We run parcel deliveries in town and build our own field equipment, and I'd like you to design our next machine: a four-wheeled robot that drives on the pavement with a locked cargo box. A pilot drives it over the mobile network. The picture lags a little, so it has to hold its line on a sloping pavement without constant correction. At the door the pilot unlocks it, and the recipient takes the parcel out without bending over a deep bin. We need 20 a year. Parts and shop work should stay under about 9,000 euros each, so please don't plan on tooling that only pays off in the thousands.

It carries 20 kg, and our standard carton is 400 x 300 x 250 mm. Top speed is 6 km/h, and a shift is five hours on one charge. Loaded, it must climb, hold and restart on a 10 degree ramp without tipping back. It also has to take 15 mm lips at full speed and 40 mm kerbs slowly, and turn round in one go on a pavement 2.5 m wide. It stays out in rain and summer sun all year.

In the van each robot gets a space 1,000 mm long, 700 mm wide and 1,100 mm high, wheels and sensors included, and the ramp limits it to 110 kg empty. Our depots have 24 V chargers with three-pin XLR plugs, and the robot mustn't be able to drive off while one is plugged in. Anyone nearby must be able to stop it with one push. If it dies on a crossing, one person has to be able to push it away without tools or power. Our own mechanics must be able to reach the batteries and electronics without cutting anything apart.

The designer's answer:

**What the ramp and the kerb ask**

The first mass budget is 85 kg. Adding up the pieces gives nearer 97 kg, so I size for 117 kg with the parcel. On 10 degrees the weight pulls back with 117 × 9.81 × sin 10° = 199 N, and rolling adds about 11 N. On rear wheels of 185 mm radius that is 19.5 N m each. Restarting at 0.5 m/s² raises it to 25 N m.

The front legs are sized by kerbs. I estimate up to 1.3 kN on one front axle, from a 20 mm lip at full speed or a 50 mm kerb at 3 km/h. This figure has to be tested.

**Steered front wheels, not casters**

Free casters are simpler, but they turn downhill on a sloping pavement, and the lagging pilot would have to correct that. They also sweep too wide. A 210 mm wheel with 40 mm of trail sweeps 145 mm round its pivot. With pivots 222 mm from the middle, that makes 734 mm overall, against 700 allowed.

So each fork stands straight over its axle and is steered through a tie rod. At full lock the inner wheel turns 56 degrees and the outer 35, and the tyres stay within about 315 mm of the middle.

One 24 V gearmotor of 8 N m turns both wheels; I estimate 5 N m at standstill. A kerb met at an angle can send back an estimated 36 N m, while the gearhead bears 30. An overload coupling therefore lets go at 25 N m, and a lock stop catches the lever at 62 degrees, just beyond the motor's 60.

**Slim legs under the box**

The kingpin is 42CrMo4, 20 mm thick at its root and 14.5 mm at its neck. With 1.3 kN on the axle, the root sees 1,300 × 131 / 785 = 217 MPa and the neck about 375 MPa. The S355 head tube is the weaker piece: 167 N m on its 788 mm³ waist gives 212 MPa, so it yields at about 2.2 kN. The fork is bent from 5 mm plate, with a 3 mm doubler under its crown.

**A drive that can still be pushed**

A worm stage of the needed ratio tends to lock itself, which rules out pushing a dead robot. A single spur stage with a 14-tooth pinion would need 637 teeth. Two spur stages, 98:14 and 91:14, give 45.5:1.

A 200 W wheelchair-type motor gives 0.49 N m at 3,900 rpm. With 92 % efficiency that is 20.5 N m at each wheel and 6 km/h. The peak is 55 N m. Its spring-applied brake of 2 N m holds 91 N m at the wheel.

The wheel overhangs its bearings, so a snout carries the outer bearing toward it. That bearing still takes 1.9 times the wheel's load. A handle in the rear panel pulls one sheathed cable that lifts both brakes, and it stays out by itself.

**Keeping weight on the steering**

The batteries could be lithium and save weight, but the price aim favours two sealed lead units of 34 Ah, and the 110 kg limit allows them. Their 21 kg lies 242 mm ahead of the rear axle and helps load the steered wheels.

A carton pushed against the rear bulkhead would have its centre 40 mm behind the axle. A parcel stop at y 560 keeps it 120 mm ahead. I estimate the loaded centre of mass 141 mm ahead of the axle and 385 mm high. It then tips at atan(141/385) = 20 degrees. On the ramp the front wheels keep about 188 N, or 137 N during a restart. Two anti-tip wheels stand 60 mm above the road behind the axle.

**A side door**

A top lid would have to carry the lidar and the roof's electronics, and the recipient would reach down from 900 mm. A side door puts the parcel at the opening and leaves the roof closed. Gooseneck hinges hide behind the shell. The slam latch is drawn by its motor, or by a key lock if power fails. A sprung pin pushes the door out far enough to grip.

**Covers and metalwork for twenty a year**

Injection moulds for an 800 mm shell can't be paid back at this volume. The large ASA covers are vacuum-formed with a 3 mm wall and trimmed, which asks for rounded corners and 3 degrees of lean on the lower shell's sides. Flat covers are laser-cut, some bent hot. Small shaped pieces are printed in PA12.

The chassis is bent 22 × 2 mm tube and laser-cut plate, welded in S355. The box frame is welded from 20 mm aluminium square tube. Rubber pads behind the side shells and the door's skin take up the different heat movement of ASA and aluminium.

Motors, brakes, steering gearmotor, power module, tyres, bearings, latch and sensors are bought.

**Rain, heat and wiring**

Sponge seals close the door, floors and roof. Gutters under the roof's side seams empty beyond both bulkheads, clear of the electronics. A fan draws filtered air up from the rear panel. At 20 m³/h, an estimated 59 W of heat warms it by 9 K.

The power units sit low behind the batteries. One trunk cable rises behind the cargo bay to the safety board, which lies near the computer under the roof. With a stop button only on the right of the front slope, someone behind would have to reach over the roof or step round. So a second one sits on the left of the rear panel, 690 mm above the road. Each contactor's coil is fed through one contact of each button, and either contactor drops both brakes.

**Building and reaching it**

The drive units are built on the bench and bolted to the welded chassis. Steering, forks and batteries follow. The box frame gets its hinges, latch and cover posts while it is open, then goes onto four rubber mounts. The panels are bonded to their posts in place, so their seams line up. Afterwards they come off by screws reached from inside the locked bay. The floors lift out through the door for batteries and fuses; the roof comes off for the safety board, and the side shells and a shroud as well for the computer.

**Check against the brief**

- **Van space:** met. Length is 867 mm with the freewheel handle pulled, width about 630 mm allowing full lock either way, height 940 mm.
- **Mass:** 85 kg budgeted and about 97 kg estimated, against 110; to be weighed.
- **Carton:** met. The opening ahead of the parcel stop is about 365 × 311 mm, for the carton's 300 × 250 mm end.
- **Taking the parcel out:** met, since it stands at the side door and not in a deep bin. The bay's floor is only 430 mm above the road, though, so the recipient still stoops; the buyer must say if that will do.
- **Payload and speed:** 20 kg and 6 km/h met by calculation.
- **Remote driving and unlocking:** router, cameras and latch motor are drawn; to be tested.
- **Ramp:** holding is met (91 N m of brake against 18.4 at each wheel), and so, by calculation, is not tipping back (137 N stay on the front wheels in a restart). Climbing isn't shown: rated torque exceeds the steady climb by only 5 % on an estimated mass; restarts use peak torque. Motor heating must be worked out before release, or a larger motor fitted.
- **Five hours:** 120 W estimated mean draw takes 600 of 816 Wh; to be tested. That's nominal capacity: what a five-hour discharge, cold and age leave has to be calculated, and larger batteries chosen if it falls short.
- **Lips and kerbs:** to be tested. The lower kingpin bearing reaches its static rating at 2.5 kN, so 50 mm kerbs are limited to 3 km/h. That leaves no margin; a stronger bearing is needed. From rest, each rear wheel also asks about 560 N × 0.115 m = 64 N m at 40 mm, since the drive's own torque takes nearly all the weight off the front wheels. The peak is 55, so it needs a run-up; if a slow one isn't enough, stronger drives must be fitted.
- **Turning:** about 1.8 m across the swept circle; to be tested.
- **Holding its line, rain and sun:** to be tested.
- **One-push stop:** met in the circuit and by the buttons' places. The front one lies 275 − 182 = 93 mm in from the right side, and the rear one 275 − 185 = 90 mm in from the left, so each side has a button on it or just round its corner. Before the robot goes into service, both must be tried from all four sides.
- **Charger lockout:** to be tested with the depots' plugs. If they tie the third pin to minus, that bars the power module and holds both contactors off. The depots must confirm this; if they don't, the socket needs a switch worked by the plug.
- **Pushing it dead:** not met. About 40 N is estimated on the level; to be tested, also with the front wheels left turned, since no handle uncouples them from the steering motor. Left at full lock, it would only go round in its 1.8 m circle. No robot may leave the shop until its steering has a hand release that lets the wheels be set straight, holds them there and bars the drives meanwhile. Where it parts the steering lever from the motor, how a hand reaches it from outside without tools, and what locks the wheels straight still have to be worked out; the model doesn't have this release.
- **Service access:** met by the lift-out floors and screwed panels, but slow for the computer, since its shroud is screwed down under the side shells' gutters.
- **Cost:** not costed; parts and shop work must be priced against the 9,000 euros first. Lead batteries, formed covers and wheelchair-type drive parts serve it.

I accept some soft covers: 50 N is estimated to move the rear panel's lower edge by 1.8 mm. After the steering coupling slips, the robot must stop and sweep its motor to re-engage it. Reversing is held to 2 km/h because the robot can tip backward when its brakes drop. Whether the anti-tip wheels then catch it must be tried with the full load, backing down a 10 degree ramp.

design.py (build123d, millimetres) builds the pieces and their assembly, and ends with product, the parts list, where each made piece names the folder of its shop programs. Its other words: bodies: what moves as one, the first standing still; joins: how the copies of a body hold; joints: a tree, each at 0 in the pose drawn; stops: copies that meet at the end of a range; loops: pins that close a linkage; couples: gears, screws, belts and cables; followers: pushed along until they touch; rolls: how it runs on the floor; springs: their two ends; cables: drawn only; order: each copy with the way it comes from, and how far; show: about six seconds of the product at work; along: threaded on before the wire is fixed; carries: the load of its use; yearly: how many are made in a year; spec: the ratings, loads, sizes and flows of such a product; drives: what moves each axis; tools: tool points with their payload. Part 1 of 6:

FILE: design.py
"""Outdoor delivery robot: a cargo box on the running gear of a power wheelchair with steered front wheels.

x points to the robot's left, y to its rear, z up; y = 0 is the face of the front panel.
"""

import math
from functools import cache

from build123d import *


SIDES, HANDS, LEVELS = (1, -1), ("left", "right"), ("lower", "upper")
FORE, AFT, UPWARD, DOWNWARD = (0, -1, 0), (0, 1, 0), (0, 0, 1), (0, 0, -1)

# ---------------------------------------------------------------- Sizes: covers
HALF_W, BAND, LENGTH = 275, 245, 800  # half widths of the box and of its black middle band
BELLY, SEAM, ROOF = 250, 435, 896
BELLY_R, RIM_DEPTH, RIM_R = 150, 14, 10
SLOPE_Z, SLOPE_R, TAIL_R = 800, 60, 90  # the 45 degree slope meets the front at SLOPE_Z
WALL, GAP, SINK = 3, 1.5, 2  # the slope and the roof lie SINK below the white rims
DRAFT = 3  # the lower shell's sides lean, to leave the forming tool
RUN_OUT = 12  # formed skins run on so far past their trimmed edges
RIM_W = HALF_W - BAND
RIM_ANGLE = math.degrees(math.atan2(RIM_DEPTH, RIM_W))
WELL_Y, WELL_R, BAY = (70, 760), 12, (120, 36)  # the opening for the chassis, and its bay for the steering motor
ARCH_R, ARCH_SPAN, LIP_X = 213, 82, 296
BROW_Y, BROW_Z, BROW_X, BROW_R, BROW_END = -30, 715, 226, 25, 58
HOOD_Y = ROOF - SLOPE_Z + 24
STOP_X, STOP_Y, DISH_D, DISH_DEPTH, DISH_TAPER = -182, 48, 76, 11, 50
FACE_DEPTH, RECESS_TAPER = 22, 12
WINDOW_Z, WINDOW, WINDOW_DEPTH, WINDOW_HOLE = 481, (62, 35, 7), 11, (48, 21, 3)  # width, height, corner
LAMP_Z, LAMP, LAMP_DEPTH, LAMP_HOLE = 371, (122, 46, 22), 15, (104, 30, 12)
SONAR_X, SONAR_Z, SONAR_D, SONAR_DEPTH = 155, 342, 35, 7
SIDE_SONAR, SIDE_SONAR_D, SIDE_SONAR_FLOOR = (50, 354), 32, 250
EYE_Z, SIDE_EYE, EYE_D = 696, (50, 691), 27
PANEL_HOLE = 22.3  # for 22 mm panel parts to IEC 60947-5-1
POD_Y, POD_Z, POD = 356, 802, (64, 58, 25)
SEAM_GROOVE, SIDE_SEAM_Y, NOSE_SEAM_Y = (1.5, 0.6), 518, 30  # hairline seams, over the door and behind the lower shell's front rim: width and depth
BLANK, BLANK_D = (27, 737), 13  # the ring of a blanked hole over the left side's camera
GLUE_LINE, GASKET_T, GASKET = 0.15, 1.5, 1.2  # a rubber gasket, free and squeezed
SPONGE_T, SPONGE = 3, 2  # soft sponge, free and squeezed
BOND_D, BOND_T, SLIT = 20, 2, 0.5  # rubber pads between ASA and aluminium; the cut by which a lead enters a seal
POD_SCREWS, POD_CABLE, POD_CABLE_D, POD_EYE_D = [(-20, 4), (20, 4)], (0, 18), 14, 14  # the lead's hole passes its plug
LIDAR_Y, LIDAR_D, LIDAR_H = 215, 86, 45
LIDAR_SCREWS = [(30 * math.cos(math.radians(a)), 30 * math.sin(math.radians(a))) for a in (90, 210, 330)]
LEDGE_Z, LEDGE_X, LEDGE_Y, LEDGE_LEG, LEDGE_T = ROOF - SINK - WALL - SPONGE, 230, (HOOD_Y + 17, 724), 14, 4  # what the roof's seal lies on
GUTTER_X, GUTTER_Y, GUTTER_Z, GUTTER_H, HOOD_LEDGE_L = 231, (64, 762), 828, 12, 243
WING_X, WING_Y, WING_Z = (217, 248), (375, 695), 245  # wheel liners
TAIL_Z = ROOF - TAIL_R - 20  # seam between roof and rear panel
TAIL_LAMPS, KEY_SWITCH, CHARGE_SOCKET = [(185, 600), (-185, 600)], (110, 370), (-110, 370)
REAR_STOP = (185, 690)  # on the left, as the front stop button is on the right
PLATE_Z, PLATE, NUMBER_PLATE_T, PLATE_SCREWS = 500, (170, 100), 1.2, [(-55, 35), (55, 35)]  # moped number plate
TAIL_SONARS = [(180, 370), (-180, 370)]
RELEASE_LOCK, FREEWHEEL, LOCK_DEPTH, VENT = (195, 490), (110, 320), 40, (44, 4)
TAIL_EYE_Z, TAIL_RIM, TAIL_RIB_Z, TAIL_RIB, UPRIGHT_X, UPRIGHT, HALVING = 620, 20, (402, 570, TAIL_Z - 1 - WALL / 2), 25, 148, 40, 12  # the rear panel's ribs and their depths
SIDE_RIB_Z, SIDE_RIB_Y, SIDE_RIB = (439, 514, 646), (60, 740), (17, 4)  # the right shell's ribs
SPEAKER_AT, SPEAKER = (76, -13), (54, 26, 20)

# ---------------------------------------------------------------- Sizes: door
DOOR_Y, DOOR_TOP, DOOR_T = (170, 690), 758, 4
SEAL_OUT, SEAL_LAP = 8, 6  # the rebate's width behind the shell, and in the opening
REBATE_X, WEB_X = HALF_W - DOOR_T - SPONGE, HALF_W - DOOR_T - BOND_T  # the faces that carry the seal and the skin's pads
HINGE, HINGE_Z, DOOR_SWING = (262, 135), (457, 738), 100
JAMB_Z, JAMB_T, JAMB_SCREW_Z, JAMB_WINDOW = (478, 717), 3, (520, 600, 700), (36, 85, 10)
NECK_R, NECK_W, NECK_T, NECK_ANGLE = 53, 14, 8, 206  # gooseneck
NECK_TAB_X, NECK_SCREW_Y = 258, (205, 235)
BLOCK, BLOCK_SCREW_Z, STOP_PIN_AT, PIN_L = (20, 81, 36), (-11, 11), 19, 35
DETENT_AT, DETENT_HOLE, DETENT_BALL, DETENT_L, DETENT_LIFT = 18, 3.3, 4.5, 16, 1.5  # ball plungers, M8
STIFFENER_Y, STIFFENER_X = (190, 675), 249
LATCH_X, LATCH_TIP, LATCH_Z, LATCH_SCREW_Z, LATCH_THROW = 257.5, 672, 598, (-30, 30), 10
LATCH_CASE, BOLT, BOLT_BEVEL = (15, 36, 90), (10, 36, 16), 45  # the bevel covers the whole throw
STRIKE_X, STRIKE_T, STRIKE_H, STRIKE_SCREW_Z = (243, 266), 3, 60, (-22, 22)
EJECTOR_Y, EJECTOR_Z, EJECTOR_STROKE, EJECTOR_GUIDE, EJECTOR_SCREW_Z = 660, 715, 20, 15, (-15, 15)
EJECTOR_PIN, EJECTOR_HEAD = (6, 60), (10, 2)  # diameter and length of each
SPRING_WIRE, SPRING_D, SPRING_COILS, SPRING_FREE, SPRING_L = 0.7, 8.4, 16, 55, 20

# ---------------------------------------------------------------- Sizes: box frame
TUBE, TUBE_WALL, SHEET = 20, 2, 2
RAIL_X, POST_Y, SILL_Z, TOP_Z = 240, (90, 710), 415, 804  # centre lines
FLOOR_T, MOUNT_RAIL_Y, FLOOR_RAIL_Y, RIVET_NUT = 3, 114, (410, 440), (6, 10)
RIVET_HEAD, FLOOR_LAP, BULKHEAD_FLANGE, LEAD_SLOT = 9, 8, 12, (10, 30)
RAIL_IN, RAIL_OUT = RAIL_X - TUBE / 2, RAIL_X + TUBE / 2
BOX_Y = (POST_Y[0] - TUBE / 2, POST_Y[1] + TUBE / 2)
FLOOR_Z, TRAY_Z = SILL_Z + TUBE / 2, TOP_Z + TUBE / 2
FLOOR_TOP, PARCEL_STOP_Y, PARCEL_STOP, PARCEL_WINDOW = FLOOR_Z + SPONGE + FLOOR_T, (560, 690), (440, 160), (80, 100, 20)
BOSS_L, PILLAR_L = HALF_W - WALL - BOND_T - RAIL_OUT, BOX_Y[0] - SHEET - WALL
POST_BOSS_Z, TOP_BOSS_Y = (500, 660), (200, 450, 650)
LINER_BOSS_L, LINER_BOSSES = BOSS_L - SHEET, [(130, 452), (400, 452), (670, 452), (400, 527), (400, 633)]  # each beside a rib of the right shell
PILLARS = [(s * x, z) for s in SIDES for x, z in ((180, 442), (200, 670))]
TAIL_PILLARS = [(s * 135, z) for s in SIDES for z in (442, 590, 765)]
ROOF_PILLARS = [(x, y) for x in (200, 0, -200) for y in (150, 410, 670)]
BULKHEAD_SCREW_Z, LINER_SCREW_Z, FLOOR_SCREW_X = (436, 640, 778), (460, 600, 760), (-100, 100)
TRAY_SCREW_Y, SKIRT_SCREW_Y, SKIRT_Y, LINER_SCREW_Y = (130, 480, 680), (130, 400, 670), (BOX_Y[0] + 1, BOX_Y[1] - 1), (250, 370, 550)
SKIRT_TAPE_W = 16
RIB_X, RIB_T, RIB_SCREW_Z = 110, 12, (750, 780)
DEPTH_SCREW_X = (-26, 26)
PILOT, ACCESS = 3.3, 10.5  # holes for 4.2 tapping screws, and for a screw's head to pass a tube's near wall
FLOAT = 5.5  # a sheet's hole for a screw into the welded frame, whose pilots are drilled in a jig after welding

# ---------------------------------------------------------------- Sizes: electronics under the roof
SHELF_Z = TRAY_Z + SHEET
COMPUTER_AT, COMPUTER = (0, 570), (170, 130, 52)
ROUTER_AT, ROUTER = (165, 520), (80, 110, 30)
CONVERTER_AT, CONVERTER = (-165, 540), (60, 100, 25)
ANTENNA_AT = (165, 370)
BOARD_AT, BOARD, BOARD_T, BOARD_CORNER, STANDOFF = (-120, 340), (140, 100), 1.6, 3, 10
BOARD_HOLES = [(x * (BOARD[0] / 2 - 5), y * (BOARD[1] / 2 - 5)) for x in (-1, 1) for y in (-1, 1)]
FAN, FAN_T, FAN_PITCH, FAN_Z = 60, 25, 50, 852
FILTER_Z, FILTER, FILTER_HOLE, FILTER_DEPTH, FILTER_MAT = 720, 104, 92, 14, 10
DUCT_WALL, DUCT_BACK, DUCT_TOP = 2, 768, 884
SHROUD_X, SHROUD_Y, SHROUD_Z, SHROUD_LIP, SHROUD_T = 214, 455, 873, 16, 1
PARTITION, PARTITION_NOTCH = (228, 887), (52, 128, 838)  # half width and top; a notch for leads from x to x, and its floor
LAMP_BOARD, LED_PITCH, LED_ROWS, LAMP_SCREW_X, LAMP_PLUG_X, REFLECTOR_T = (160, 36), 18, (-7, 7), (-57, 57), 70, 9
LAMP_HOUSING, PLUG_ROOM, LAMP_BOSS_X, PRINT_WALL, GROMMET_Y = (174, 72, 33), (34, 72, 41), 98, 2.5, 34
BOARD_COVER, ENTRY, COVER_BOSS_X = (156, 120, 36), (140, 24, 4), 82  # an entry is a sponge strip that the cables pass
LEDS = [(k * LED_PITCH, y) for y in LED_ROWS for k in range(-2, 3)]

# ---------------------------------------------------------------- Sizes: wheels and steering
FRONT_X, FRONT_Y, FRONT_R, FRONT_W = 222, 93, 105, 56
FRONT_SEAT_R, FRONT_BEAD, FRONT_HUB_R, FRONT_HUB_W = 51, 18, 16, 26  # 4 inch rim; widths from the middle
FRONT_WEB, FRONT_RIB_H, FRONT_DISH_R, FRONT_BOLT_R = 6, 14, 47, 32
REAR_X, REAR_Y, REAR_R, REAR_W = 260, 530, 185, 62
REAR_SEAT_R, REAR_BEAD, REAR_FLANGE_R, RIM_T, RIM_BEND = 114.5, 22, 123, 2, 3  # 9 inch rim
TREAD_BLOCKS, TREAD_GROOVES = 66, [(6, 3.5), (17, 7.5)]  # each groove: from the middle, and below the crown
TREAD_SLOT, TREAD_FLOORS = 2.6, [[(6, 2.5), (17, 6.5), (32, 17)], [(-6, 2.5), (6, 2.5)], [(-32, 17), (-17, 6.5), (-6, 2.5)]]  # three rows of cross slots
DISC_R, DISC_FACE, DISC_LEG_R, DISC_LEG_HOLE, RIM_WINDOW = 125, 35, 95, 14, 22
HUB_R, HUB_BOLT_R, BEAD_BOLT_R, DISC_SEAL = 18, 34, 100, (117.5, 121)
RIM_SLEEVE, RIM_SLEEVE_PLAY = (14, 18, 8), 0.02  # bore, outside, and depth in each half of a front rim
ROLLER_AT, ROLLER, ROLLER_BORE = (250, -95), (60, 22), 12  # anti-tip wheels, from the rear axle
FORK_W, FORK_T, CROWN_Z, CROWN_L, FORK_EYE_R = 82, 5, 224, 50, 17
FORK_BEND, FORK_SHOULDER = 12, 14  # each shoulder is bent in two steps, so that the punch clears the other leg
FORK_HOLES_Z = (127, 162)
DOUBLER_T, DOUBLER_L, DOUBLER_Z, DOUBLER_HOLE = 3, 44, 188, 28  # a second ply under the crown
ARM_L, ARM_T, ARM_ANGLE = 90, 5, 34  # the arm points forward and so far inward
ARM_Z = CROWN_Z + ARM_T
BALL_H, BALL_D, SOCKET_L, STUD_L = 11, 10, 25, 12.5  # ball joint DIN 71802, M6
HEAD_D, HEAD_Z, CUP_D, CUP_H, COLLAR_D, COLLAR_Z = 22, (232, 382), 36, 10, 27, 250
BARREL_D, BARREL_Z, HEAD_BORES, HEAD_STEPS_Z = 34, 309, (17.5, 15.5, 22), (283, 322)
KINGPIN_D, KINGPIN_COLLAR, KINGPIN_SHANK, KINGPIN_NECK = 20, 23, 17, 14.5
KINGPIN_CONE_Z, KINGPIN_TAPER_Z = (241, 246), (262, 285)
STEER_Y, STEER_L, STEER_SPREAD, STEER_T, STEER_RANGE = 72, 75, 10, 6, 60
STEER_SHAFT, STEER_PILOT, STEER_BOLT_R, STEER_MOTOR = 14, 26, 20.5, (52, 128)
STEER_HUB_R, STEER_LOCK, LOCK_TONGUE, HORN = 26, 62, 24, (34, 12)  # the lever's horns meet the lock stop's tongue beyond the motor's range
SAVER, SAVER_FLANGE, SAVER_HUB, SAVER_PILOT, SAVER_BOLT_R = (52, 28), (42, 17), 21, 24, 17  # overload coupling: diameter and height over the lever

# ---------------------------------------------------------------- Sizes: chassis
HOOP_D, HOOP_WALL, HOOP_R, HOOP_Z = 22, 2, 44, 250
HOOP_FRONT, HOOP_X, HOOP_KINK, HOOP_FLARE = 175, 200, 378, 11
MOUNT_D, MOUNT_H, MOUNT_STUD, PLUG_T = 30, 25, 20, 5  # rubber mounts, M8
MOUNT_Z = SILL_Z - TUBE / 2 - MOUNT_H
CROSS_Y, CROSS_Z, CROSS_L, COPE_R = 400, 330, 386, 11.15
BEAM, BEAM_WALL, BEAM_Z, BEAM_X, FRONT_POST_X = 30, 2, 325, 236, 150
NOSE_W, NOSE_T, NOSE_Y = 100, 4, (40, 186)
DECK_Z, DECK_W = HOOP_Z + HOOP_D / 2, 250
PLATE_T = 6
GUARD_D, GUARD_WALL, GUARD_R, GUARD_SLEEVE = 19, 1.5, 38, (12, 24.5)
GUARD_START, GUARD_LEGS, GUARD_ANGLES, GUARD_BOLT_AT = (212, 226), (212, 96), (-32, 60), 14
BATTERY, BATTERY_X, BATTERY_Z = (130, 195, 170), 110, 227  # BCI size U1, 12 V 34 Ah
TERMINAL_Y, TERMINAL, BATTERY_PAD = 75, (9, 14), (100, 20)
STRAP_Y, STRAP_W, STRAP_SCREW_Z = 300, 30, 278
SENSOR_POST, SENSOR_POST_T, SENSOR_BOLT_Z = (46, 26), 3, (192, 222)
POST_HOLES, POST_HOLE_D = [(s * 13, z) for s in SIDES for z in (131, 172)], 3.3
FOOT, FOOT_Y, FOOT_Z, FOOT_T = (148, 60), 196, 96, 3
FLOOR_SENSOR_X, FLOOR_SENSOR, FLOOR_SENSOR_SCREW_Y = 54, (34, 54, 12), (-19, 19)
MODULE_AT, MODULE = (0, 600), (150, 100, 42)  # power module
SWITCHGEAR_Y, CONTACTOR, FUSE, BREAKER = 470, (50, 50, 55), (30, 50, 28), (35, 50, 40)
CONTACTOR_X, FUSE_X, FUSE_BLOCK_X, BREAKER_X, EAR = (0, -58), 55, 100, -106, 9

# ---------------------------------------------------------------- Sizes: drive unit
# Its z runs outward along the axle from the face that is bolted to the frame; its x points to the motor.
DRIVE_X = HOOP_X - HOOP_D / 2 - PLATE_T
MOTOR_DIP = 7  # the motors lie ahead of the axle, to load the steered wheels, and dip so far to pass under the battery tray
PINION_TEETH, SHIFT, BACKLASH = 14, 0.3, 0.08
OUTPUT_MODULE, OUTPUT_TEETH, INPUT_MODULE, INPUT_TEETH = 1.5, 91, 1, 98
LAY_X = OUTPUT_MODULE * (PINION_TEETH + OUTPUT_TEETH) / 2
MOTOR_X = LAY_X + INPUT_MODULE * (PINION_TEETH + INPUT_TEETH) / 2
CASE_R, CASE_END_R, CASE_FLOOR, CASE_DEPTH, LID_T = 82, 52, -8, -42, 10
CASE_ROOMS = [(0, 72), (LAY_X, 52), (MOTOR_X, 13)]
SNOUT_D, SNOUT_L, SEAL, MOTOR_PILOT = 54, 34, (25, 35, 7), 30
OUTPUT_BEARING_Z, END_FLOAT, MOUNT_THREAD = 13, 0.25, 20
MOUNT_BOLTS = [(x, s * y) for x, y in ((168, 16), (-75, 30)) for s in SIDES]  # the second pair also holds the anti-tip arm
LID_SCREWS = [(-77, 0), (-13, 76), (-13, -76), (98, 55), (98, -55)]
DOWELS, DOWEL_DEPTH, DOWEL_TIGHT, DOWEL_SLIP = [(52, 62), (52, -62)], 10, 4.98, 5.02
GREASE_PLUGS, JACK_HOLES = [(30, 48), (30, -48)], [(36, 69), (36, -69)]  # M8 to fill and to drain; M5 to lift the lid off its dowels
TIE_BOLTS = [(MOTOR_X + x, y) for x in (-32.5, 32.5) for y in (-32.5, 32.5)]
OUTPUT_GEAR_Z, OUTPUT_GEAR_HUB, INPUT_GEAR_Z, INPUT_GEAR_HUB, PINION_Z = (-26, -11), -33, (-38, -28), -41, (-28, -10)
PRESS, SEAT_PRESS, JOURNAL_PRESS = 0.03, 0.012, 0.006  # under a gear; round a front bearing, M7; within a bearing, k5
HUB_Z, WHEEL_Z = (45, 85), REAR_X - DRIVE_X
GEAR_KEY, LAY_KEY, WHEEL_KEY = (6, 20, -22), (5, 12, -34.5), (5, 28, 65)  # DIN 6885 A: width, length, middle
KEYWAYS = {5: (3, 2.3), 6: (3.5, 2.8)}  # DIN 6885: depth in the shaft and in the hub
LID_Z, LID_CHAMFER = CASE_DEPTH - LID_T, 0.4
CAN_Z, SHIELD_Z, BRAKE_Z, COVER_Z = (-103, -64), -133, -159, -171
SHIELD_R, CAN_R, BRAKE_R, COVER_R, ROTOR_SHAFT, ROTOR_FLAT = 51, 42, 36, 40, 10, 4
BRAKE_SCREWS, COVER_SCREWS = ([(30 * math.cos(math.radians(a + k)), 30 * math.sin(math.radians(a + k))) for k in (0, 120, 240)] for a in (60, 90))
BRAKE_PILOT, BRAKE_SINK, BOOT = 18, 4, (20, 35, 4)
LEVER_AT, LEVER_Z, LEVER_D, LEVER_L, LEVER_EYE, LEVER_PIVOT = 30, SHIELD_Z - 18, 5, 60, 12, (8, 10)  # a brake's release lever
FREEWHEEL_STROKE = 14  # draws both levers together, each by half of it
ENCODER, ENCODER_HUB, ENCODER_SCREWS = (36, 7), (6, 12), [(0, 14), (0, -14)]  # diameter and height; bore and outside

# ---------------------------------------------------------------- Sizes: plugs and cable ways
# A plug is its place on a unit, the way that it points, and its cable's diameter.
PLUG_L, LOW_ROW, HIGH_ROW = 14, 14, 30
FRONT_BAY, REAR_BAY, TRUNK_BAY = 55, 748, 766  # where cables rise, ahead of the cargo bay and behind it
BOWDEN_R, FERRULE, DECK_LANE = 40, 10, 240  # a sheath's least radius, and its straight end; the height of the leads under the power deck
DRIVE_LEADS = {"motor": (DRIVE_X + SHIELD_Z + 15, 7, SHIELD_R), "brake": (DRIVE_X + SHIELD_Z - 8, 3, BRAKE_R), "encoder": (DRIVE_X + BRAKE_Z - 4, 4, ENCODER[0] / 2)}  # x, diameter, radius of entry
MODULE_PLUGS = {
    **{f"{hand} {name}": ((s * x, MODULE[1] / 2, HIGH_ROW), AFT, d) for hand, s in zip(HANDS, SIDES) for name, (x, d, _) in DRIVE_LEADS.items() if name != "brake"},
    **{f"{hand} floor sensor": ((s * 6, MODULE[1] / 2, 20), AFT, 4) for hand, s in zip(HANDS, SIDES)},
    **{name: ((x, -MODULE[1] / 2, HIGH_ROW), FORE, d) for name, x, d in (("plus", -64, 6), ("second coil", -46, 4), ("minus", -29, 6), ("first coil", 0, 4), ("steering", 32, 6), ("return", 55, 4))},
    **{name: ((x, y, MODULE[2]), UPWARD, d) for name, x, y, d in (("trunk", -50, 30, 10), ("key", 50, 30, 4), ("inhibit", -67, 0, 3), ("brakes", -67, -35, 4))},
}
BRAKE_PLUGS = {name: ((x, 10, CONTACTOR[2]), UPWARD, 4) for name, x in (("in", -12), ("out", 12))}  # a contactor's auxiliary contacts
COMPUTER_PLUGS = {
    **{name: ((x, -COMPUTER[1] / 2, HIGH_ROW), FORE, d) for name, x, d in (("right pod", -70, 3), ("right", -35, 4), ("front", -12, 4), ("lidar", 15, 6), ("depth", 30, 4), ("left", 50, 4), ("left pod", 70, 3))},
    **{name: ((x, COMPUTER[1] / 2, HIGH_ROW), AFT, d) for name, x, d in (("fan", 28, 3), ("rear", 60, 4))},
    "speaker": ((SPEAKER_AT[0], -COMPUTER[1] / 2, LOW_ROW), FORE, 3),
    "can": ((-20, -COMPUTER[1] / 2, LOW_ROW), FORE, 4),
    "supply": ((-COMPUTER[0] / 2, -30, LOW_ROW), (-1, 0, 0), 5),
    "router": ((COMPUTER[0] / 2, -30, LOW_ROW), (1, 0, 0), 6),
}
# The cables at the safety board's two edges: x from its middle, and diameter.
FRONT_ENTRY = {"stop": (-50, 4), "headlamp": (-30, 4), "right front": (-13, 3), "right side": (-1, 3), "left side": (11, 3), "left front": (23, 3), "can": (42, 4)}
REAR_ENTRY = {"converter": (-55, 5), "right sonar": (-41, 3), "left sonar": (-28, 3), "right lamp": (-15, 3), "trunk": (10, 10), "left lamp": (34, 3), "rear stop": (41.5, 4), "latch": (49, 4)}
# The leads that pass the tray's rear edge, and those that pass the power deck's: x, height and diameter.
AFT_LEADS = {
    **{f"{hand} {name}": (s * x, HIGH_ROW + 4, 3) for hand, s in zip(HANDS, SIDES) for name, x in (("lamp", 95), ("sonar", 122))},
    "rear stop": (101.5, HIGH_ROW + 4, 4), "latch": (108, HIGH_ROW + 4, 4), "trunk": (BOARD_AT[0] + REAR_ENTRY["trunk"][0], HIGH_ROW, 10), "camera": (COMPUTER_PLUGS["rear"][0][0], HIGH_ROW, 4),
}
DECK_LEADS = [(x, z, d) for (x, _, z), way, d in MODULE_PLUGS.values() if way == AFT] + [(s * DRIVE_LEADS["brake"][0], HIGH_ROW, DRIVE_LEADS["brake"][1]) for s in SIDES]
DECK_WINDOW, DECK_WINDOW_Z = (170, 32, 10), 28

# ---------------------------------------------------------------- Standard sizes
PITCH = {3: 0.5, 4: 0.7, 5: 0.8, 6: 1, 8: 1.25, 10: 1.5, 22: 1}
TAP_DRILL = {3: 2.5, 4: 3.3, 5: 4.2, 6: 5, 8: 6.8}
CLEAR = {3: 3.4, 4: 4.5, 5: 5.5, 6: 6.6, 8: 9}
BEARINGS = {608: (8, 22, 7), 6001: (12, 28, 8), 6004: (20, 42, 12), 6804: (20, 32, 7), 6900: (10, 22, 6), 6902: (15, 28, 7)}
CAP_HEADS = {3: 5.5, 4: 7, 5: 8.5, 6: 10, 8: 13}
BUTTON_HEADS = {3: (5.7, 1.65), 4: (7.6, 2.2), 5: (9.5, 2.75), 6: (10.5, 3.3), 8: (14, 4.4)}
PAN_HEADS = {2.9: (5.5, 2.4), 4.2: (8, 3.5)}
HEXAGONS = {4: (7, 2.8, 3.2), 6: (10, 4, 5.2), 8: (13, 5.3, 6.8), 10: (16, 6.4, 8.4)}  # across flats, bolt head, nut

UP, DOWN = (Align.CENTER, Align.CENTER, Align.MIN), (Align.CENTER, Align.CENTER, Align.MAX)
FLIP = Rot(180, 0, 0)


# ================================================================ Helpers
def polar(r, angle):
    return Vector(r * math.cos(math.radians(angle)), r * math.sin(math.radians(angle)))


def tan(angle):
    return math.tan(math.radians(angle))


def cos(angle):
    return math.cos(math.radians(angle))


def on(origin, z_dir, x_dir=None):
    """A place whose z points along z_dir."""
    return Plane(origin, x_dir or ((0, 1, 0) if abs(z_dir[0]) > 0.9 else (1, 0, 0)), z_dir).location


def upright(y):
    """The plane across the robot at y, with its x to the left and its y up; its normal points forward."""
    return Plane.XZ.offset(-y)


def block(x0, x1, y0, y1, z0, z1):
    return Solid.make_box(x1 - x0, y1 - y0, z1 - z0, Plane((x0, y0, z0)))


def chamfered(corners):
    """An outline from corners (x, y) or (x, y, chamfer)."""
    points = []
    for k, corner in enumerate(corners):
        here = Vector(corner[:2])
        ways = [(Vector(corners[n % len(corners)][:2]) - here).normalized() for n in (k - 1, k + 1)]
        points += [here + way * corner[2] for way in ways] if len(corner) > 2 else [here]
    return [(p.X, p.Y) for p in points]


def turned(section):
    """A solid about z from a half section of corners (r, z) or (r, z, chamfer)."""
    with BuildPart() as body:
        with BuildSketch(Plane.XZ):
            Polygon(*chamfered(section), align=None)
        revolve(axis=Axis.Z)
    return body.part


def bent(points, t, r):
    """The section of a bent sheet: one face runs through points, and the metal lies to their left."""
    points = [Vector(p) for p in points]
    lefts = [Vector(a.Y - b.Y, b.X - a.X).normalized() for a, b in zip(points, points[1:])]
    mitres = [lefts[0], *((a + b) / (1 + a.dot(b)) for a, b in zip(lefts, lefts[1:])), lefts[-1]]
    others = [p + m * t for p, m in zip(points, mitres)]
    with BuildSketch() as section:
        Polygon(*points, *reversed(others), align=None)
        for k in range(1, len(points) - 1):
            inner, outer = (others[k], points[k]) if lefts[k - 1].cross(lefts[k]).Z > 0 else (points[k], others[k])
            fillet(section.vertices().sort_by_distance(inner)[0], r)
            fillet(section.vertices().sort_by_distance(outer)[0], r + t)
    return section.sketch


def wrapped(*circles):
    """The outline of a band drawn anticlockwise round circles (x, y, r)."""
    ways = []
    for (x0, y0, r0), (x1, y1, r1) in zip(circles, circles[1:] + circles[:1]):
        ways.append(math.degrees(math.atan2(y1 - y0, x1 - x0) - math.acos((r0 - r1) / math.hypot(x1 - x0, y1 - y0))))
    with BuildSketch() as outline:
        with BuildLine():
            for k, (x, y, r) in enumerate(circles):
                rim = CenterArc((x, y), r, ways[k - 1], (ways[k] - ways[k - 1]) % 360)
                after = circles[(k + 1) % len(circles)]
                Line(rim @ 1, Vector(after[:2]) + polar(after[2], ways[k]))
        make_face()
    return outline.sketch


def tapped(d, depth):
    """The room of a blind tapped hole that runs down from z = 0."""
    core, floor = TAP_DRILL[d] / 2, -depth - 3 * PITCH[d]
    return turned([(0, 0), (0, floor - 0.6 * core), (core, floor), (core, -depth), (d / 2, -depth), (d / 2, 0)])


def thread(d, start, end, male=False):
    return {"male": male, "d": d, "pitch": PITCH[d], "from": list(start), "to": list(end)}


def tube_path(corners, r):
    """The centre line of a tube that is bent at each corner."""
    with BuildLine() as path:
        FilletPolyline(*corners, radius=r)
    return path.wire()


def teeth(module, count, shift):
    """The outline of an involute gear of 20 degrees, with a tooth on +x."""
    pitch = module * count / 2
    base, tip, root = pitch * cos(20), pitch + module * (1 + shift), pitch - module * (1.25 - shift)
    involute = lambda r: math.degrees(math.sqrt(max(r / base, 1) ** 2 - 1) - math.acos(min(base / r, 1)))
    half = lambda r: math.degrees((module * (math.pi / 2 + 2 * shift * tan(20)) - BACKLASH) / 2 / pitch) + involute(pitch) - involute(r)
    foot = max(base, root + 0.3 * module)
    heel = half(foot) + math.degrees(0.2 * module / root)
    with BuildLine() as tooth:
        for way in (-1, 1):
            Line(polar(root, way * heel), polar(foot, way * half(foot)))
            ThreePointArc(*(polar(r, way * half(r)) for r in (foot, (foot + tip) / 2, tip)))
        Line(polar(tip, -half(tip)), polar(tip, half(tip)))
        Line(polar(root, heel), polar(root, 360 / count - heel))
    return Face(Wire([edge.rotate(Axis.Z, 360 * k / count) for k in range(count) for edge in tooth.edges()]))


def keyseat(key, shaft_d):
    """The room that a key takes in its shaft, on the side of +x."""
    width, length, middle = key
    with BuildPart() as seat:
        with BuildSketch(Plane.YZ.offset(shaft_d / 2 - KEYWAYS[width][0])):
            with Locations((0, middle)):
                SlotOverall(length, width, rotation=90)
        extrude(amount=width)
    return seat.part


def keyway(width, bore):
    """The room of a keyway through a hub, on the side of +x."""
    return block(0, bore / 2 + KEYWAYS[width][1], -width / 2, width / 2, -100, 100)


def slit_holes(holes, reach):
    """Holes (x, y, d) for leads, each with a slit that runs so far along y to the edge of its seal."""
    with BuildSketch() as cuts:
        for x, y, d in holes:
            with Locations((x, y)):
                Circle(d / 2)
            with Locations((x, y + reach / 2)):
                Rectangle(SLIT, abs(reach))
    return cuts.sketch


# ================================================================ Covers
def side_outline(inset, foot):
    """The box as seen from the side."""
    slope = SLOPE_Z - inset * math.sqrt(2)
    with BuildSketch() as outline:
        Polygon((inset, foot), (LENGTH - inset, foot), (LENGTH - inset, ROOF - inset), (ROOF - inset - slope, ROOF - inset), (inset, slope + inset), align=None)
        fillet(outline.vertices().filter_by(lambda v: v.Y > SEAM and v.X < LENGTH / 2), SLOPE_R - inset)
        fillet(outline.vertices().group_by(Axis.Y)[-1].sort_by(Axis.X)[-1], TAIL_R - inset)
    return outline.sketch


def band_outline(inset, top):
    """The black band as seen from the front."""
    with BuildSketch() as outline:
        with Locations((0, BELLY + RIM_W + inset)):
            Rectangle(2 * (BAND - inset), top - BELLY - RIM_W - inset, align=(Align.CENTER, Align.MIN))
        fillet(outline.vertices().group_by(Axis.Y)[0], BELLY_R - RIM_W - inset)
    return outline.sketch


@cache
def side_body(inset):
    """The solid under the left side's skin, inset from its outer face."""
    with BuildPart() as body:
        with BuildSketch(Plane.YZ.offset(BAND - RUN_OUT)):
            add(side_outline(inset / cos(RIM_ANGLE) - RUN_OUT * tan(RIM_ANGLE), SEAM - 45 + inset))
        extrude(amount=RIM_W + RUN_OUT - inset, taper=RIM_ANGLE)
        fillet(body.faces().sort_by(Axis.X)[-1].edges(), RIM_R - inset)
    return body.part


POD_HOLES = [(POD_Y + y, POD_Z + z) for y, z in POD_SCREWS]


@cache
def side_skin():
    with BuildPart() as shell:
        add(side_body(0))
        add(side_body(WALL), mode=Mode.SUBTRACT)
        add(block(BAND, HALF_W + 1, -1, LENGTH + 1, SEAM + 0.5, ROOF + 1), mode=Mode.INTERSECT)
        with BuildSketch(Plane.YZ.offset(HALF_W)):
            with Locations(SIDE_EYE):
                Circle(EYE_D / 2)
            with Locations(*POD_HOLES):
                Circle(CLEAR[3] / 2)
            with Locations((POD_Y + POD_CABLE[0], POD_Z + POD_CABLE[1])):
                Circle(POD_CABLE_D / 2)
        extrude(amount=-2 * WALL, mode=Mode.SUBTRACT)
    return shell.part


def door_outline(grow, foot):
    with BuildSketch() as outline:
        Polygon((DOOR_Y[0] - grow, foot), (DOOR_Y[1] + grow, foot), (DOOR_Y[1] + grow, DOOR_TOP + grow), (DOOR_Y[0] - grow, DOOR_TOP + grow), align=None)
        fillet(outline.vertices().group_by(Axis.Y)[-1], max(3 + grow, 1.5))
    return outline.sketch


def make_left_shell():
    with BuildPart() as shell:
        add(side_skin())
        with BuildSketch(Plane.YZ.offset(BAND)):
            add(door_outline(0, SEAM))
        extrude(amount=RIM_W, mode=Mode.SUBTRACT)
        with BuildSketch(Plane.YZ.offset(HALF_W)):
            with Locations((SIDE_SEAM_Y, DOOR_TOP)):
                Rectangle(SEAM_GROOVE[0], ROOF - DOOR_TOP, align=(Align.CENTER, Align.MIN))
            with Locations(BLANK):
                Circle(BLANK_D / 2)
                Circle(BLANK_D / 2 - SEAM_GROOVE[0], mode=Mode.SUBTRACT)
        extrude(amount=-SEAM_GROOVE[1], mode=Mode.SUBTRACT)
    return shell.part


def make_right_shell():  # the left one without its door and seams
    with BuildPart() as shell:
        add(side_skin().mirror(Plane.YZ))
    return shell.part


def make_side_rib():
    """Is glued on edge inside the right shell, whose lowest one stiffens the edge at the seam; z = 0 is its middle."""
    (front, back), (depth, t), x = SIDE_RIB_Y, SIDE_RIB, WALL - HALF_W
    with BuildPart() as rib:
        with BuildSketch():
            Polygon((x, front), (x + t, front), (x + depth, front + depth), (x + depth, back - depth), (x + t, back), (x, back), align=None)
        extrude(amount=t / 2, both=True)
    return rib.part


def belly_x(z, inset):
    """Where the lower shell's leaning side lies at a height."""
    return HALF_W - inset / cos(DRAFT) + (z - SEAM) * tan(DRAFT)


def belly_section(inset, top):
    """The lower shell as seen from the front."""
    low = BELLY + inset
    with BuildSketch() as section:
        Polygon((-belly_x(low, inset), low), (belly_x(low, inset), low), (belly_x(top, inset), top), (-belly_x(top, inset), top), align=None)
        fillet(section.vertices().group_by(Axis.Y)[0], BELLY_R - inset)
    return section.sketch


@cache
def belly_body(inset):
    """The solid inside the lower shell, inset from its outer face."""
    lead, top = RIM_DEPTH + inset * (1 / cos(RIM_ANGLE) - tan(RIM_ANGLE)), SEAM + 120 - inset
    with BuildPart() as body:
        with BuildSketch(upright(lead)):
            add(belly_section(inset, top))
        extrude(amount=lead - LENGTH / 2)
        extrude(body.faces().sort_by(Axis.Y)[0], 2 * RIM_DEPTH, taper=90 - RIM_ANGLE)
        mirror(about=upright(LENGTH / 2))
        creases = body.edges().filter_by(lambda e: abs(abs(e.center().Y - LENGTH / 2) - LENGTH / 2 + lead) < 0.01 and e.center().Z < top - 1)
        fillet(creases, RIM_R - inset)
    return body.part


def well_outline():
    """The opening in the lower shell for the chassis."""
    with BuildSketch() as outline:
        with Locations((0, WELL_Y[0])):
            Rectangle(2 * BAND, WELL_Y[1] - WELL_Y[0], align=(Align.CENTER, Align.MIN))
        with Locations((0, BAY[1])):
            Rectangle(BAY[0], WELL_Y[0], align=(Align.CENTER, Align.MIN))
        fillet(outline.vertices(), WELL_R)
    return outline.sketch


def make_lower_shell():
    with BuildPart() as shell:
        add(belly_body(0))
        add(belly_body(WALL), mode=Mode.SUBTRACT)
        add(block(-HALF_W - 1, HALF_W + 1, 0, LENGTH - SINK, BELLY - 1, SEAM - 0.5), mode=Mode.INTERSECT)
        with BuildSketch(upright(-1)):
            add(band_outline(0, ROOF))
        extrude(amount=-LENGTH - 2, mode=Mode.SUBTRACT)
        with BuildSketch(Plane.XY.offset(BELLY - 1)):
            add(well_outline())
        extrude(amount=BELLY_R, mode=Mode.SUBTRACT)
        with BuildSketch(Plane.YZ):
            with Locations((REAR_Y, REAR_R)):
                Circle(ARCH_R)
            with Locations(SIDE_SONAR):
                Circle(SIDE_SONAR_D / 2)
        extrude(amount=HALF_W + 1, both=True, mode=Mode.SUBTRACT)
        with BuildSketch(upright(NOSE_SEAM_Y)):
            add(belly_section(-1, SEAM))
            add(belly_section(SEAM_GROOVE[1], SEAM + 1), mode=Mode.SUBTRACT)
        extrude(amount=SEAM_GROOVE[0] / 2, both=True, mode=Mode.SUBTRACT)
    return shell.part


def make_arch_lip():
    """The eyebrow over a rear wheel; its middle lies at y = 0."""
    axle = Axis((0, 0, REAR_R), (1, 0, 0))
    with BuildPart() as lip:
        with BuildSketch(Plane.XZ) as section:
            with Locations((0, REAR_R + ARCH_R)):
                Polygon((BAND, 2), (HALF_W - 5, 4), (LIP_X, 14), (LIP_X, 19), (HALF_W - 5, 25), (BAND, 25), align=None)
            fillet(section.vertices().group_by(Axis.X)[-1], 2)
        revolve(section.sketch.face().rotate(axle, -ARCH_SPAN / 2), axle, ARCH_SPAN)
        add(Pos(0, -REAR_Y, 0) * belly_body(-GLUE_LINE), mode=Mode.SUBTRACT)
    return lip.part


def make_sonar_cup():
    """Holds a side sensor behind the lower shell; its axis lies at y = 0."""
    with BuildPart() as cup:
        with Locations(on((SIDE_SONAR_FLOOR - WALL, 0, SIDE_SONAR[1]), (1, 0, 0))):
            Cylinder(SIDE_SONAR_D / 2 + 4, RIM_W + WALL, align=UP)
            Cylinder(PANEL_HOLE / 2, RIM_W, align=UP, mode=Mode.SUBTRACT)
        with Locations(on((SIDE_SONAR_FLOOR, 0, SIDE_SONAR[1]), (1, 0, 0))):
            Cylinder(SIDE_SONAR_D / 2, RIM_W, align=UP, mode=Mode.SUBTRACT)
        add(Pos(0, -SIDE_SONAR[0], 0) * belly_body(WALL), mode=Mode.INTERSECT)
    return cup.part


DISH = Plane((STOP_X, STOP_Y, STOP_Y + SLOPE_Z - SINK * math.sqrt(2)), (1, 0, 0), (0, -1, 1))


def brow_plan(inset, back):
    """The brow as seen from above, with its ends running on to y = back."""
    x, y = BROW_X - inset * tan(BROW_END / 2), BROW_Y + inset
    flare = (back - y) / tan(BROW_END)
    with BuildSketch() as plan:
        Polygon((-x, y), (x, y), (x + flare, back), (-x - flare, back), align=None)
        fillet(plan.vertices().group_by(Axis.Y)[0], BROW_R - inset)
    return plan.sketch


@cache
def hood_body(inset):
    """The solid under the hood's skin, inset from its outer face."""
    sink = SINK + inset
    slope, back, low, top = SLOPE_Z - sink * math.sqrt(2), HOOD_Y + RUN_OUT, BROW_Z - RUN_OUT, ROOF - sink
    ridge = (top - slope - HOOD_Y * tan(DRAFT)) / (1 - tan(DRAFT))  # the top rises on by the draft angle
    with BuildPart() as body:
        with BuildSketch(Plane.YZ) as side:
            Polygon((2 * BROW_Y, low), (back, low), (back, top + RUN_OUT * tan(DRAFT)), (ridge, slope + ridge), (2 * BROW_Y, slope + 2 * BROW_Y), align=None)
            fillet(side.vertices().sort_by(Axis.Y)[-2], SLOPE_R - sink)
        extrude(amount=BAND + 2 * RUN_OUT, both=True)
        with BuildSketch(Plane.XY.offset(low)):
            add(brow_plan(inset, back))
        extrude(amount=ROOF, mode=Mode.INTERSECT)
        pitch = body.faces().filter_by(DISH).sort_by(SortBy.AREA)[-1]
        fillet(pitch.edges().filter_by(lambda e: e.center().Y < 10 and abs(e.center().X) < BAND + RUN_OUT), WALL + 1.5 - inset)
        mouth, depth = DISH_D / 2 + inset / cos(DISH_TAPER), DISH_DEPTH + inset
        with Locations(DISH.offset(1)):
            Cone(mouth - depth * tan(DISH_TAPER), mouth + tan(DISH_TAPER), depth + 1, align=DOWN, mode=Mode.SUBTRACT)
        rings = lambda: body.edges().filter_by(GeomType.CIRCLE).filter_by(lambda e: (e.arc_center - DISH.origin).length < DISH_D / 3).sort_by(SortBy.RADIUS)
        fillet(rings()[0], 3 + inset)
        fillet(rings()[-1], WALL + 2 - inset)
    return body.part


def make_hood():
    with BuildPart() as hood:
        add(hood_body(0))
        add(hood_body(WALL), mode=Mode.SUBTRACT)
        add(block(GAP - BAND, BAND - GAP, BROW_Y - 1, HOOD_Y, BROW_Z, ROOF), mode=Mode.INTERSECT)
        with Locations(DISH):
            Hole(PANEL_HOLE / 2, 2 * DISH_DEPTH)
    return hood.part


def make_brow_grille():
    """Closes the brow from below; the speaker sounds through it, and spent cooling air leaves here and by the wheel well."""
    with BuildPart() as grille:
        with BuildSketch(Plane.XY.offset(BROW_Z)):
            add(brow_plan(WALL, 2))
            with Locations((0, BROW_Y / 2 + 2)), GridLocations(76, 9, 5, 2):
                SlotOverall(*VENT, mode=Mode.SUBTRACT)
        extrude(amount=WALL)
    return grille.part


def make_hood_rib():
    slope, front, back, low = SLOPE_Z - (SINK + WALL) * math.sqrt(2), BROW_Y + 10, BOX_Y[0] - SHEET, BROW_Z + WALL
    with BuildPart() as rib:
        with BuildSketch(Plane.YZ):
            Polygon((front, low), (20, low), (back, RIB_SCREW_Z[0] - 10), (back, TOP_Z), (50, slope + 50), (front, slope + front), align=None)
            with Locations((22, 770)):
                Circle(24, mode=Mode.SUBTRACT)
        extrude(amount=RIB_T / 2, both=True)
        with Locations(*(on((0, back, z), (0, 1, 0)) for z in RIB_SCREW_Z)):
            Hole(PILOT / 2, 17)
    return rib.part


def make_stop_prop():
    """Takes a blow on the stop button from the dish to the box frame's top edge."""
    with BuildPart() as prop:
        with BuildSketch(DISH.offset(-DISH_DEPTH - WALL)):
            Circle(21)
            Circle(16.5, mode=Mode.SUBTRACT)
            Rectangle(8, 22, align=(Align.CENTER, Align.MIN), mode=Mode.SUBTRACT)
        extrude(amount=-36)
        add(block(-HALF_W, 0, BOX_Y[0] - SHEET - 0.5, LENGTH, BROW_Z, SHELF_Z + 0.5), mode=Mode.SUBTRACT)
    return prop.part


@cache
def face_body(inset):
    """The solid behind the front panel's skin, inset from its outer face."""
    depth, grow = FACE_DEPTH + RUN_OUT, inset * (1 / cos(RECESS_TAPER) - tan(RECESS_TAPER))
    with BuildPart() as body:
        with BuildSketch(upright(depth)):
            add(band_outline(GAP + inset / cos(DRAFT) - (depth - WALL) * tan(DRAFT), BROW_Z + 30 - inset))
        extrude(amount=depth - inset, taper=DRAFT)
        for z, (width, height, corner), sunk in ((WINDOW_Z, WINDOW, WINDOW_DEPTH), (LAMP_Z, LAMP, LAMP_DEPTH)):
            with BuildSketch(upright(inset)), Locations((0, z)):
                RectangleRounded(width + 2 * grow, height + 2 * grow, corner + grow)
            extrude(amount=-sunk, taper=RECESS_TAPER, mode=Mode.SUBTRACT)
        with BuildSketch(upright(inset)), Locations((-SONAR_X, SONAR_Z), (SONAR_X, SONAR_Z)):
            Circle(SONAR_D / 2 + grow)
        extrude(amount=-SONAR_DEPTH, taper=RECESS_TAPER, mode=Mode.SUBTRACT)
        flats = body.faces().filter_by(Axis.Y).sort_by(Axis.Y)
        fillet(flats[0].edges(), WALL + 1 - inset)
        fillet([edge for floor in flats[1:-1] for edge in floor.edges()], 2.6 + 0.8 * inset)
    return body.part


def front_openings():
    with BuildSketch() as openings:
        with Locations((0, WINDOW_Z)):
            RectangleRounded(*WINDOW_HOLE)
        with Locations((0, LAMP_Z)):
            RectangleRounded(*LAMP_HOLE)
        with Locations((-SONAR_X, SONAR_Z), (SONAR_X, SONAR_Z)):
            Circle(PANEL_HOLE / 2)
        with Locations((0, EYE_Z)):
            Circle(EYE_D / 2)
    return openings.sketch


def make_front_panel():
    with BuildPart() as panel:
        add(face_body(0))
        add(face_body(WALL), mode=Mode.SUBTRACT)
        add(block(-HALF_W, HALF_W, -1, FACE_DEPTH, BELLY, BROW_Z - 0.5), mode=Mode.INTERSECT)
        with BuildSketch(upright(0)):
            add(front_openings())
        extrude(amount=-FACE_DEPTH, mode=Mode.SUBTRACT)
    return panel.part

def make_roof():
    top = ROOF - SINK
    with BuildPart() as roof:
        with BuildSketch(Plane.YZ):
            add(bent([(LENGTH, TAIL_Z), (LENGTH, top), (HOOD_Y + 1, top)], WALL, TAIL_R - SINK - WALL))
        extrude(amount=BAND - GAP, both=True)
        with Locations((0, LIDAR_Y, top)):
            Hole(8, WALL)
            with Locations(*LIDAR_SCREWS):
                Hole(CLEAR[4] / 2, WALL)
    return roof.part


def make_roof_seal():
    """Squeezed by a third between the roof and its ledges; what comes through the seams runs off outside it into the gutters."""
    front, back, half, width = HOOD_Y + 2, LEDGE_Y[1], BAND - GAP - 1, 8
    with BuildPart() as seal:
        with BuildSketch(Plane.XY.offset(LEDGE_Z + SPONGE)):
            with Locations((0, (front + back) / 2)):
                RectangleRounded(2 * half, back - front, 2)
            with Locations((0, front + width + LENGTH / 2)):
                RectangleRounded(2 * (half - width), LENGTH, 4, mode=Mode.SUBTRACT)
        extrude(amount=-SPONGE_T)
    return seal.part


def make_side_ledge():
    """Carries the roof's seal, and is bonded under a side shell's rim; its middle lies at y = 0."""
    length = LEDGE_Y[1] - LEDGE_Y[0]
    knee = Vector(BAND + (ROOF - LEDGE_Z - WALL / cos(RIM_ANGLE)) / tan(RIM_ANGLE), LEDGE_Z)
    with BuildPart() as ledge:
        with BuildSketch(Plane.XZ):
            add(bent([knee + polar(LEDGE_LEG, -RIM_ANGLE), knee, (LEDGE_X, LEDGE_Z)], SHEET, SHEET))
        extrude(amount=length / 2 - LEDGE_LEG, both=True)
        with BuildSketch(Plane.XY.offset(LEDGE_Z)), Locations(((LEDGE_X + BAND + 1) / 2, 0)):
            RectangleRounded(BAND + 1 - LEDGE_X, length, 3)
        extrude(amount=-SHEET)
    return ledge.part


def make_gutter():
    """Lies under a side seam and the ends of all ledges, and empties beyond both bulkheads; its middle lies at y = 0."""
    wall, top = HALF_W - WALL, GUTTER_Z + GUTTER_H
    with BuildPart() as gutter:
        with BuildSketch(Plane.XZ):
            add(bent([(GUTTER_X, top), (GUTTER_X, GUTTER_Z), (wall, GUTTER_Z), (wall, top)], SHEET, SHEET))
        extrude(amount=(GUTTER_Y[1] - GUTTER_Y[0]) / 2, both=True)
        chamfer(gutter.edges().filter_by(Axis.X).group_by(Axis.Z)[-1], 6)
    return gutter.part


def make_hood_ledge():
    """Two, glued end to end under the hood's edge, lead the cross seam's water to the gutters; each stands on the tray and bridges the cables."""
    front, back, low, width = HOOD_Y - 18, LEDGE_Y[0] - 1, LEDGE_Z - LEDGE_T, HOOD_LEDGE_L
    arch = width - 2 * (width - GUTTER_X + 3)
    with BuildPart() as ledge:
        with BuildSketch(Plane.YZ):
            Polygon((front, low), (back, low), (back, LEDGE_Z), (HOOD_Y - 1, LEDGE_Z), (HOOD_Y - 1, ROOF), (front, ROOF), align=None)
        extrude(amount=width / 2, both=True)
        add(hood_body(WALL), mode=Mode.INTERSECT)
        with BuildSketch(upright(back)), Locations((0, SHELF_Z)):
            Rectangle(arch, low - SHELF_Z, align=(Align.CENTER, Align.MIN))
            RectangleRounded(arch - 14, 2 * (low - SHELF_Z - 16), 12, mode=Mode.SUBTRACT)
        extrude(amount=2 * LEDGE_T)
    return ledge.part


def make_lidar_gasket():
    with BuildPart() as gasket:
        with BuildSketch():
            Circle(LIDAR_D / 2)
            Circle(8, mode=Mode.SUBTRACT)
            with Locations(*LIDAR_SCREWS):
                Circle(CLEAR[4] / 2, mode=Mode.SUBTRACT)
        extrude(amount=GASKET_T)
    return gasket.part


def make_rear_panel():
    with BuildPart() as panel:
        with BuildSketch(upright(LENGTH)):
            add(band_outline(GAP, TAIL_Z - 1))
            with Locations(*TAIL_LAMPS, *TAIL_SONARS, KEY_SWITCH, CHARGE_SOCKET, RELEASE_LOCK, FREEWHEEL, REAR_STOP):
                Circle(PANEL_HOLE / 2, mode=Mode.SUBTRACT)
            with Locations((0, FILTER_Z)):
                RectangleRounded(FILTER_HOLE, FILTER_HOLE, 2, mode=Mode.SUBTRACT)
            with Locations((0, TAIL_EYE_Z)):
                Circle(EYE_D / 2, mode=Mode.SUBTRACT)
            with Locations((0, PLATE_Z)), Locations(*PLATE_SCREWS):
                Circle(CLEAR[4] / 2, mode=Mode.SUBTRACT)
        extrude(amount=WALL)
    return panel.part


# Uprights and ribs are halved into each other, and glued on edge with the rim behind the rear panel.
TAIL_X, TAIL_FOOT, TAIL_INSIDE, HALVING_W = BAND - GAP, BELLY + RIM_W + GAP, LENGTH - WALL, WALL + 0.2


def make_tail_rim():
    top = TAIL_Z - 1
    with BuildPart() as rim:
        with BuildSketch(upright(TAIL_INSIDE)):
            add(bent([(-TAIL_X, top), (-TAIL_X, TAIL_FOOT), (TAIL_X, TAIL_FOOT), (TAIL_X, top)], WALL, BELLY_R - RIM_W - GAP - WALL))
        extrude(amount=TAIL_RIM)
    return rim.part


def make_tail_upright():
    """Runs past three pillars, and carries the sockets' end of the panel below the lowest; x = 0 is its middle."""
    low, top, deep = TAIL_FOOT + 6, TAIL_Z - 1, TAIL_INSIDE - UPRIGHT
    with BuildPart() as upright_rib:
        with BuildSketch(Plane.YZ):
            Polygon((TAIL_INSIDE, low), (TAIL_INSIDE, top), (TAIL_INSIDE - TAIL_RIB, top), (deep, top - 80), (deep, low + 60), (TAIL_INSIDE - TAIL_RIM, low), align=None)
            with Locations(*((TAIL_INSIDE, z) for z in TAIL_RIB_Z)):
                Rectangle(2 * HALVING, HALVING_W, mode=Mode.SUBTRACT)
        extrude(amount=WALL / 2, both=True)
    return upright_rib.part


def make_tail_rib():  # z = 0 is its middle
    with BuildPart() as rib:
        with BuildSketch():
            with Locations((0, TAIL_INSIDE - TAIL_RIB / 2)):
                Rectangle(2 * (TAIL_X - WALL), TAIL_RIB)
            with Locations(*((s * UPRIGHT_X, TAIL_INSIDE - TAIL_RIB) for s in SIDES)):
                Rectangle(HALVING_W, 2 * (TAIL_RIB - HALVING), mode=Mode.SUBTRACT)
        extrude(amount=WALL / 2, both=True)
    return rib.part


def make_number_plate():
    with BuildPart() as plate:
        with BuildSketch():
            RectangleRounded(*PLATE, 8)
            with Locations(*PLATE_SCREWS):
                Circle(CLEAR[4] / 2, mode=Mode.SUBTRACT)
        extrude(amount=NUMBER_PLATE_T)
    return plate.part


def make_pod():
    """The hood of a downward camera; z points away from the side shell, y up."""
    width, height, depth = POD
    with BuildPart() as pod:
        for inset, mode in ((0, Mode.ADD), (2.5, Mode.SUBTRACT)):
            with BuildPart(mode=mode) as lump:
                with BuildSketch():
                    RectangleRounded(width - 2 * inset, height - 2 * inset, 10 - inset)
                extrude(amount=depth - inset, taper=4)
                fillet(lump.faces().sort_by(Axis.Z)[-1].edges(), 5 - inset)
        with Locations(*POD_SCREWS):
            Cylinder(4, depth - 2, align=UP)
            Cylinder(1.15, 10, align=UP, mode=Mode.SUBTRACT)
        with Locations(on((0, 2 - height / 2, 12), (0, 1, 0))):
            Cylinder(POD_EYE_D / 2 + 2.5, 5, align=UP)
            Cylinder(POD_EYE_D / 2 + 0.1, 12, mode=Mode.SUBTRACT)
    return pod.part


def make_pod_gasket():
    with BuildPart() as gasket:
        with BuildSketch():
            RectangleRounded(*POD[:2], 10)
            with Locations(*POD_SCREWS):
                Circle(CLEAR[3] / 2, mode=Mode.SUBTRACT)
            with Locations(POD_CABLE):
                Circle(POD_CABLE_D / 2, mode=Mode.SUBTRACT)
        extrude(amount=GASKET_T)
    return gasket.part


def cover_body(size, inset):
    """The solid under a printed cover's skin; its rim lies on z = 0."""
    with BuildPart() as body:
        with BuildSketch():
            RectangleRounded(size[0] - 2 * inset, size[1] - 2 * inset, 6 - inset)
        extrude(amount=size[2] - inset)
    return body.part


def make_lamp_housing():
    """Keeps spray off the headlamp; two screws draw it onto its gasket behind the front panel."""
    with BuildPart() as housing:
        with BuildSketch(Plane.XY.offset(BOSS_L - SPONGE)):
            SlotCenterToCenter(2 * LAMP_BOSS_X, 16)
            with Locations((LAMP_BOSS_X, 0), (-LAMP_BOSS_X, 0)):
                Circle(CLEAR[5] / 2, mode=Mode.SUBTRACT)
        extrude(amount=4)
        for inset, mode in ((0, Mode.ADD), (PRINT_WALL, Mode.SUBTRACT)):
            add([cover_body(LAMP_HOUSING, inset), Pos(LAMP_PLUG_X, 0) * cover_body(PLUG_ROOM, inset)], mode=mode)
        with Locations(on((LAMP_PLUG_X, LAMP_HOUSING[1] / 2, GROMMET_Y - WALL - SPONGE), AFT)):
            Hole(4, PRINT_WALL)
    return housing.part


def make_lamp_gasket():
    with BuildPart() as gasket:
        with BuildSketch():
            RectangleRounded(*LAMP_HOUSING[:2], 6)
            offset(amount=-5, mode=Mode.SUBTRACT)
        extrude(amount=SPONGE_T)
    return gasket.part


def make_grommet():
    return turned([(2, -PRINT_WALL), (3.95, -PRINT_WALL, 0.5), (3.95, 0), (6, 0), (6, 2), (3, 8), (2, 8)])


def make_board_cover():
    with BuildPart() as cover:
        add(cover_body(BOARD_COVER, 0))
        add(cover_body(BOARD_COVER, PRINT_WALL), mode=Mode.SUBTRACT)
        Box(ENTRY[0], BOARD_COVER[1], ENTRY[1], align=UP, mode=Mode.SUBTRACT)
        with Locations((COVER_BOSS_X, 0), (-COVER_BOSS_X, 0)):
            Cylinder(5, 15, align=UP)
            Cylinder(PILOT / 2, 12, align=UP, mode=Mode.SUBTRACT)
    return cover.part


def make_entry(cables):
    """A sponge strip, a little higher than its gap in the cover; each cable is pressed into it from above."""
    with BuildPart() as strip:
        with BuildSketch():
            Rectangle(ENTRY[0], ENTRY[1] + 1, align=(Align.CENTER, Align.MIN))
            add(slit_holes([(x, LOW_ROW, d) for x, d in cables.values()], ENTRY[1]), mode=Mode.SUBTRACT)
        extrude(amount=ENTRY[2] / 2, both=True)
    return strip.part
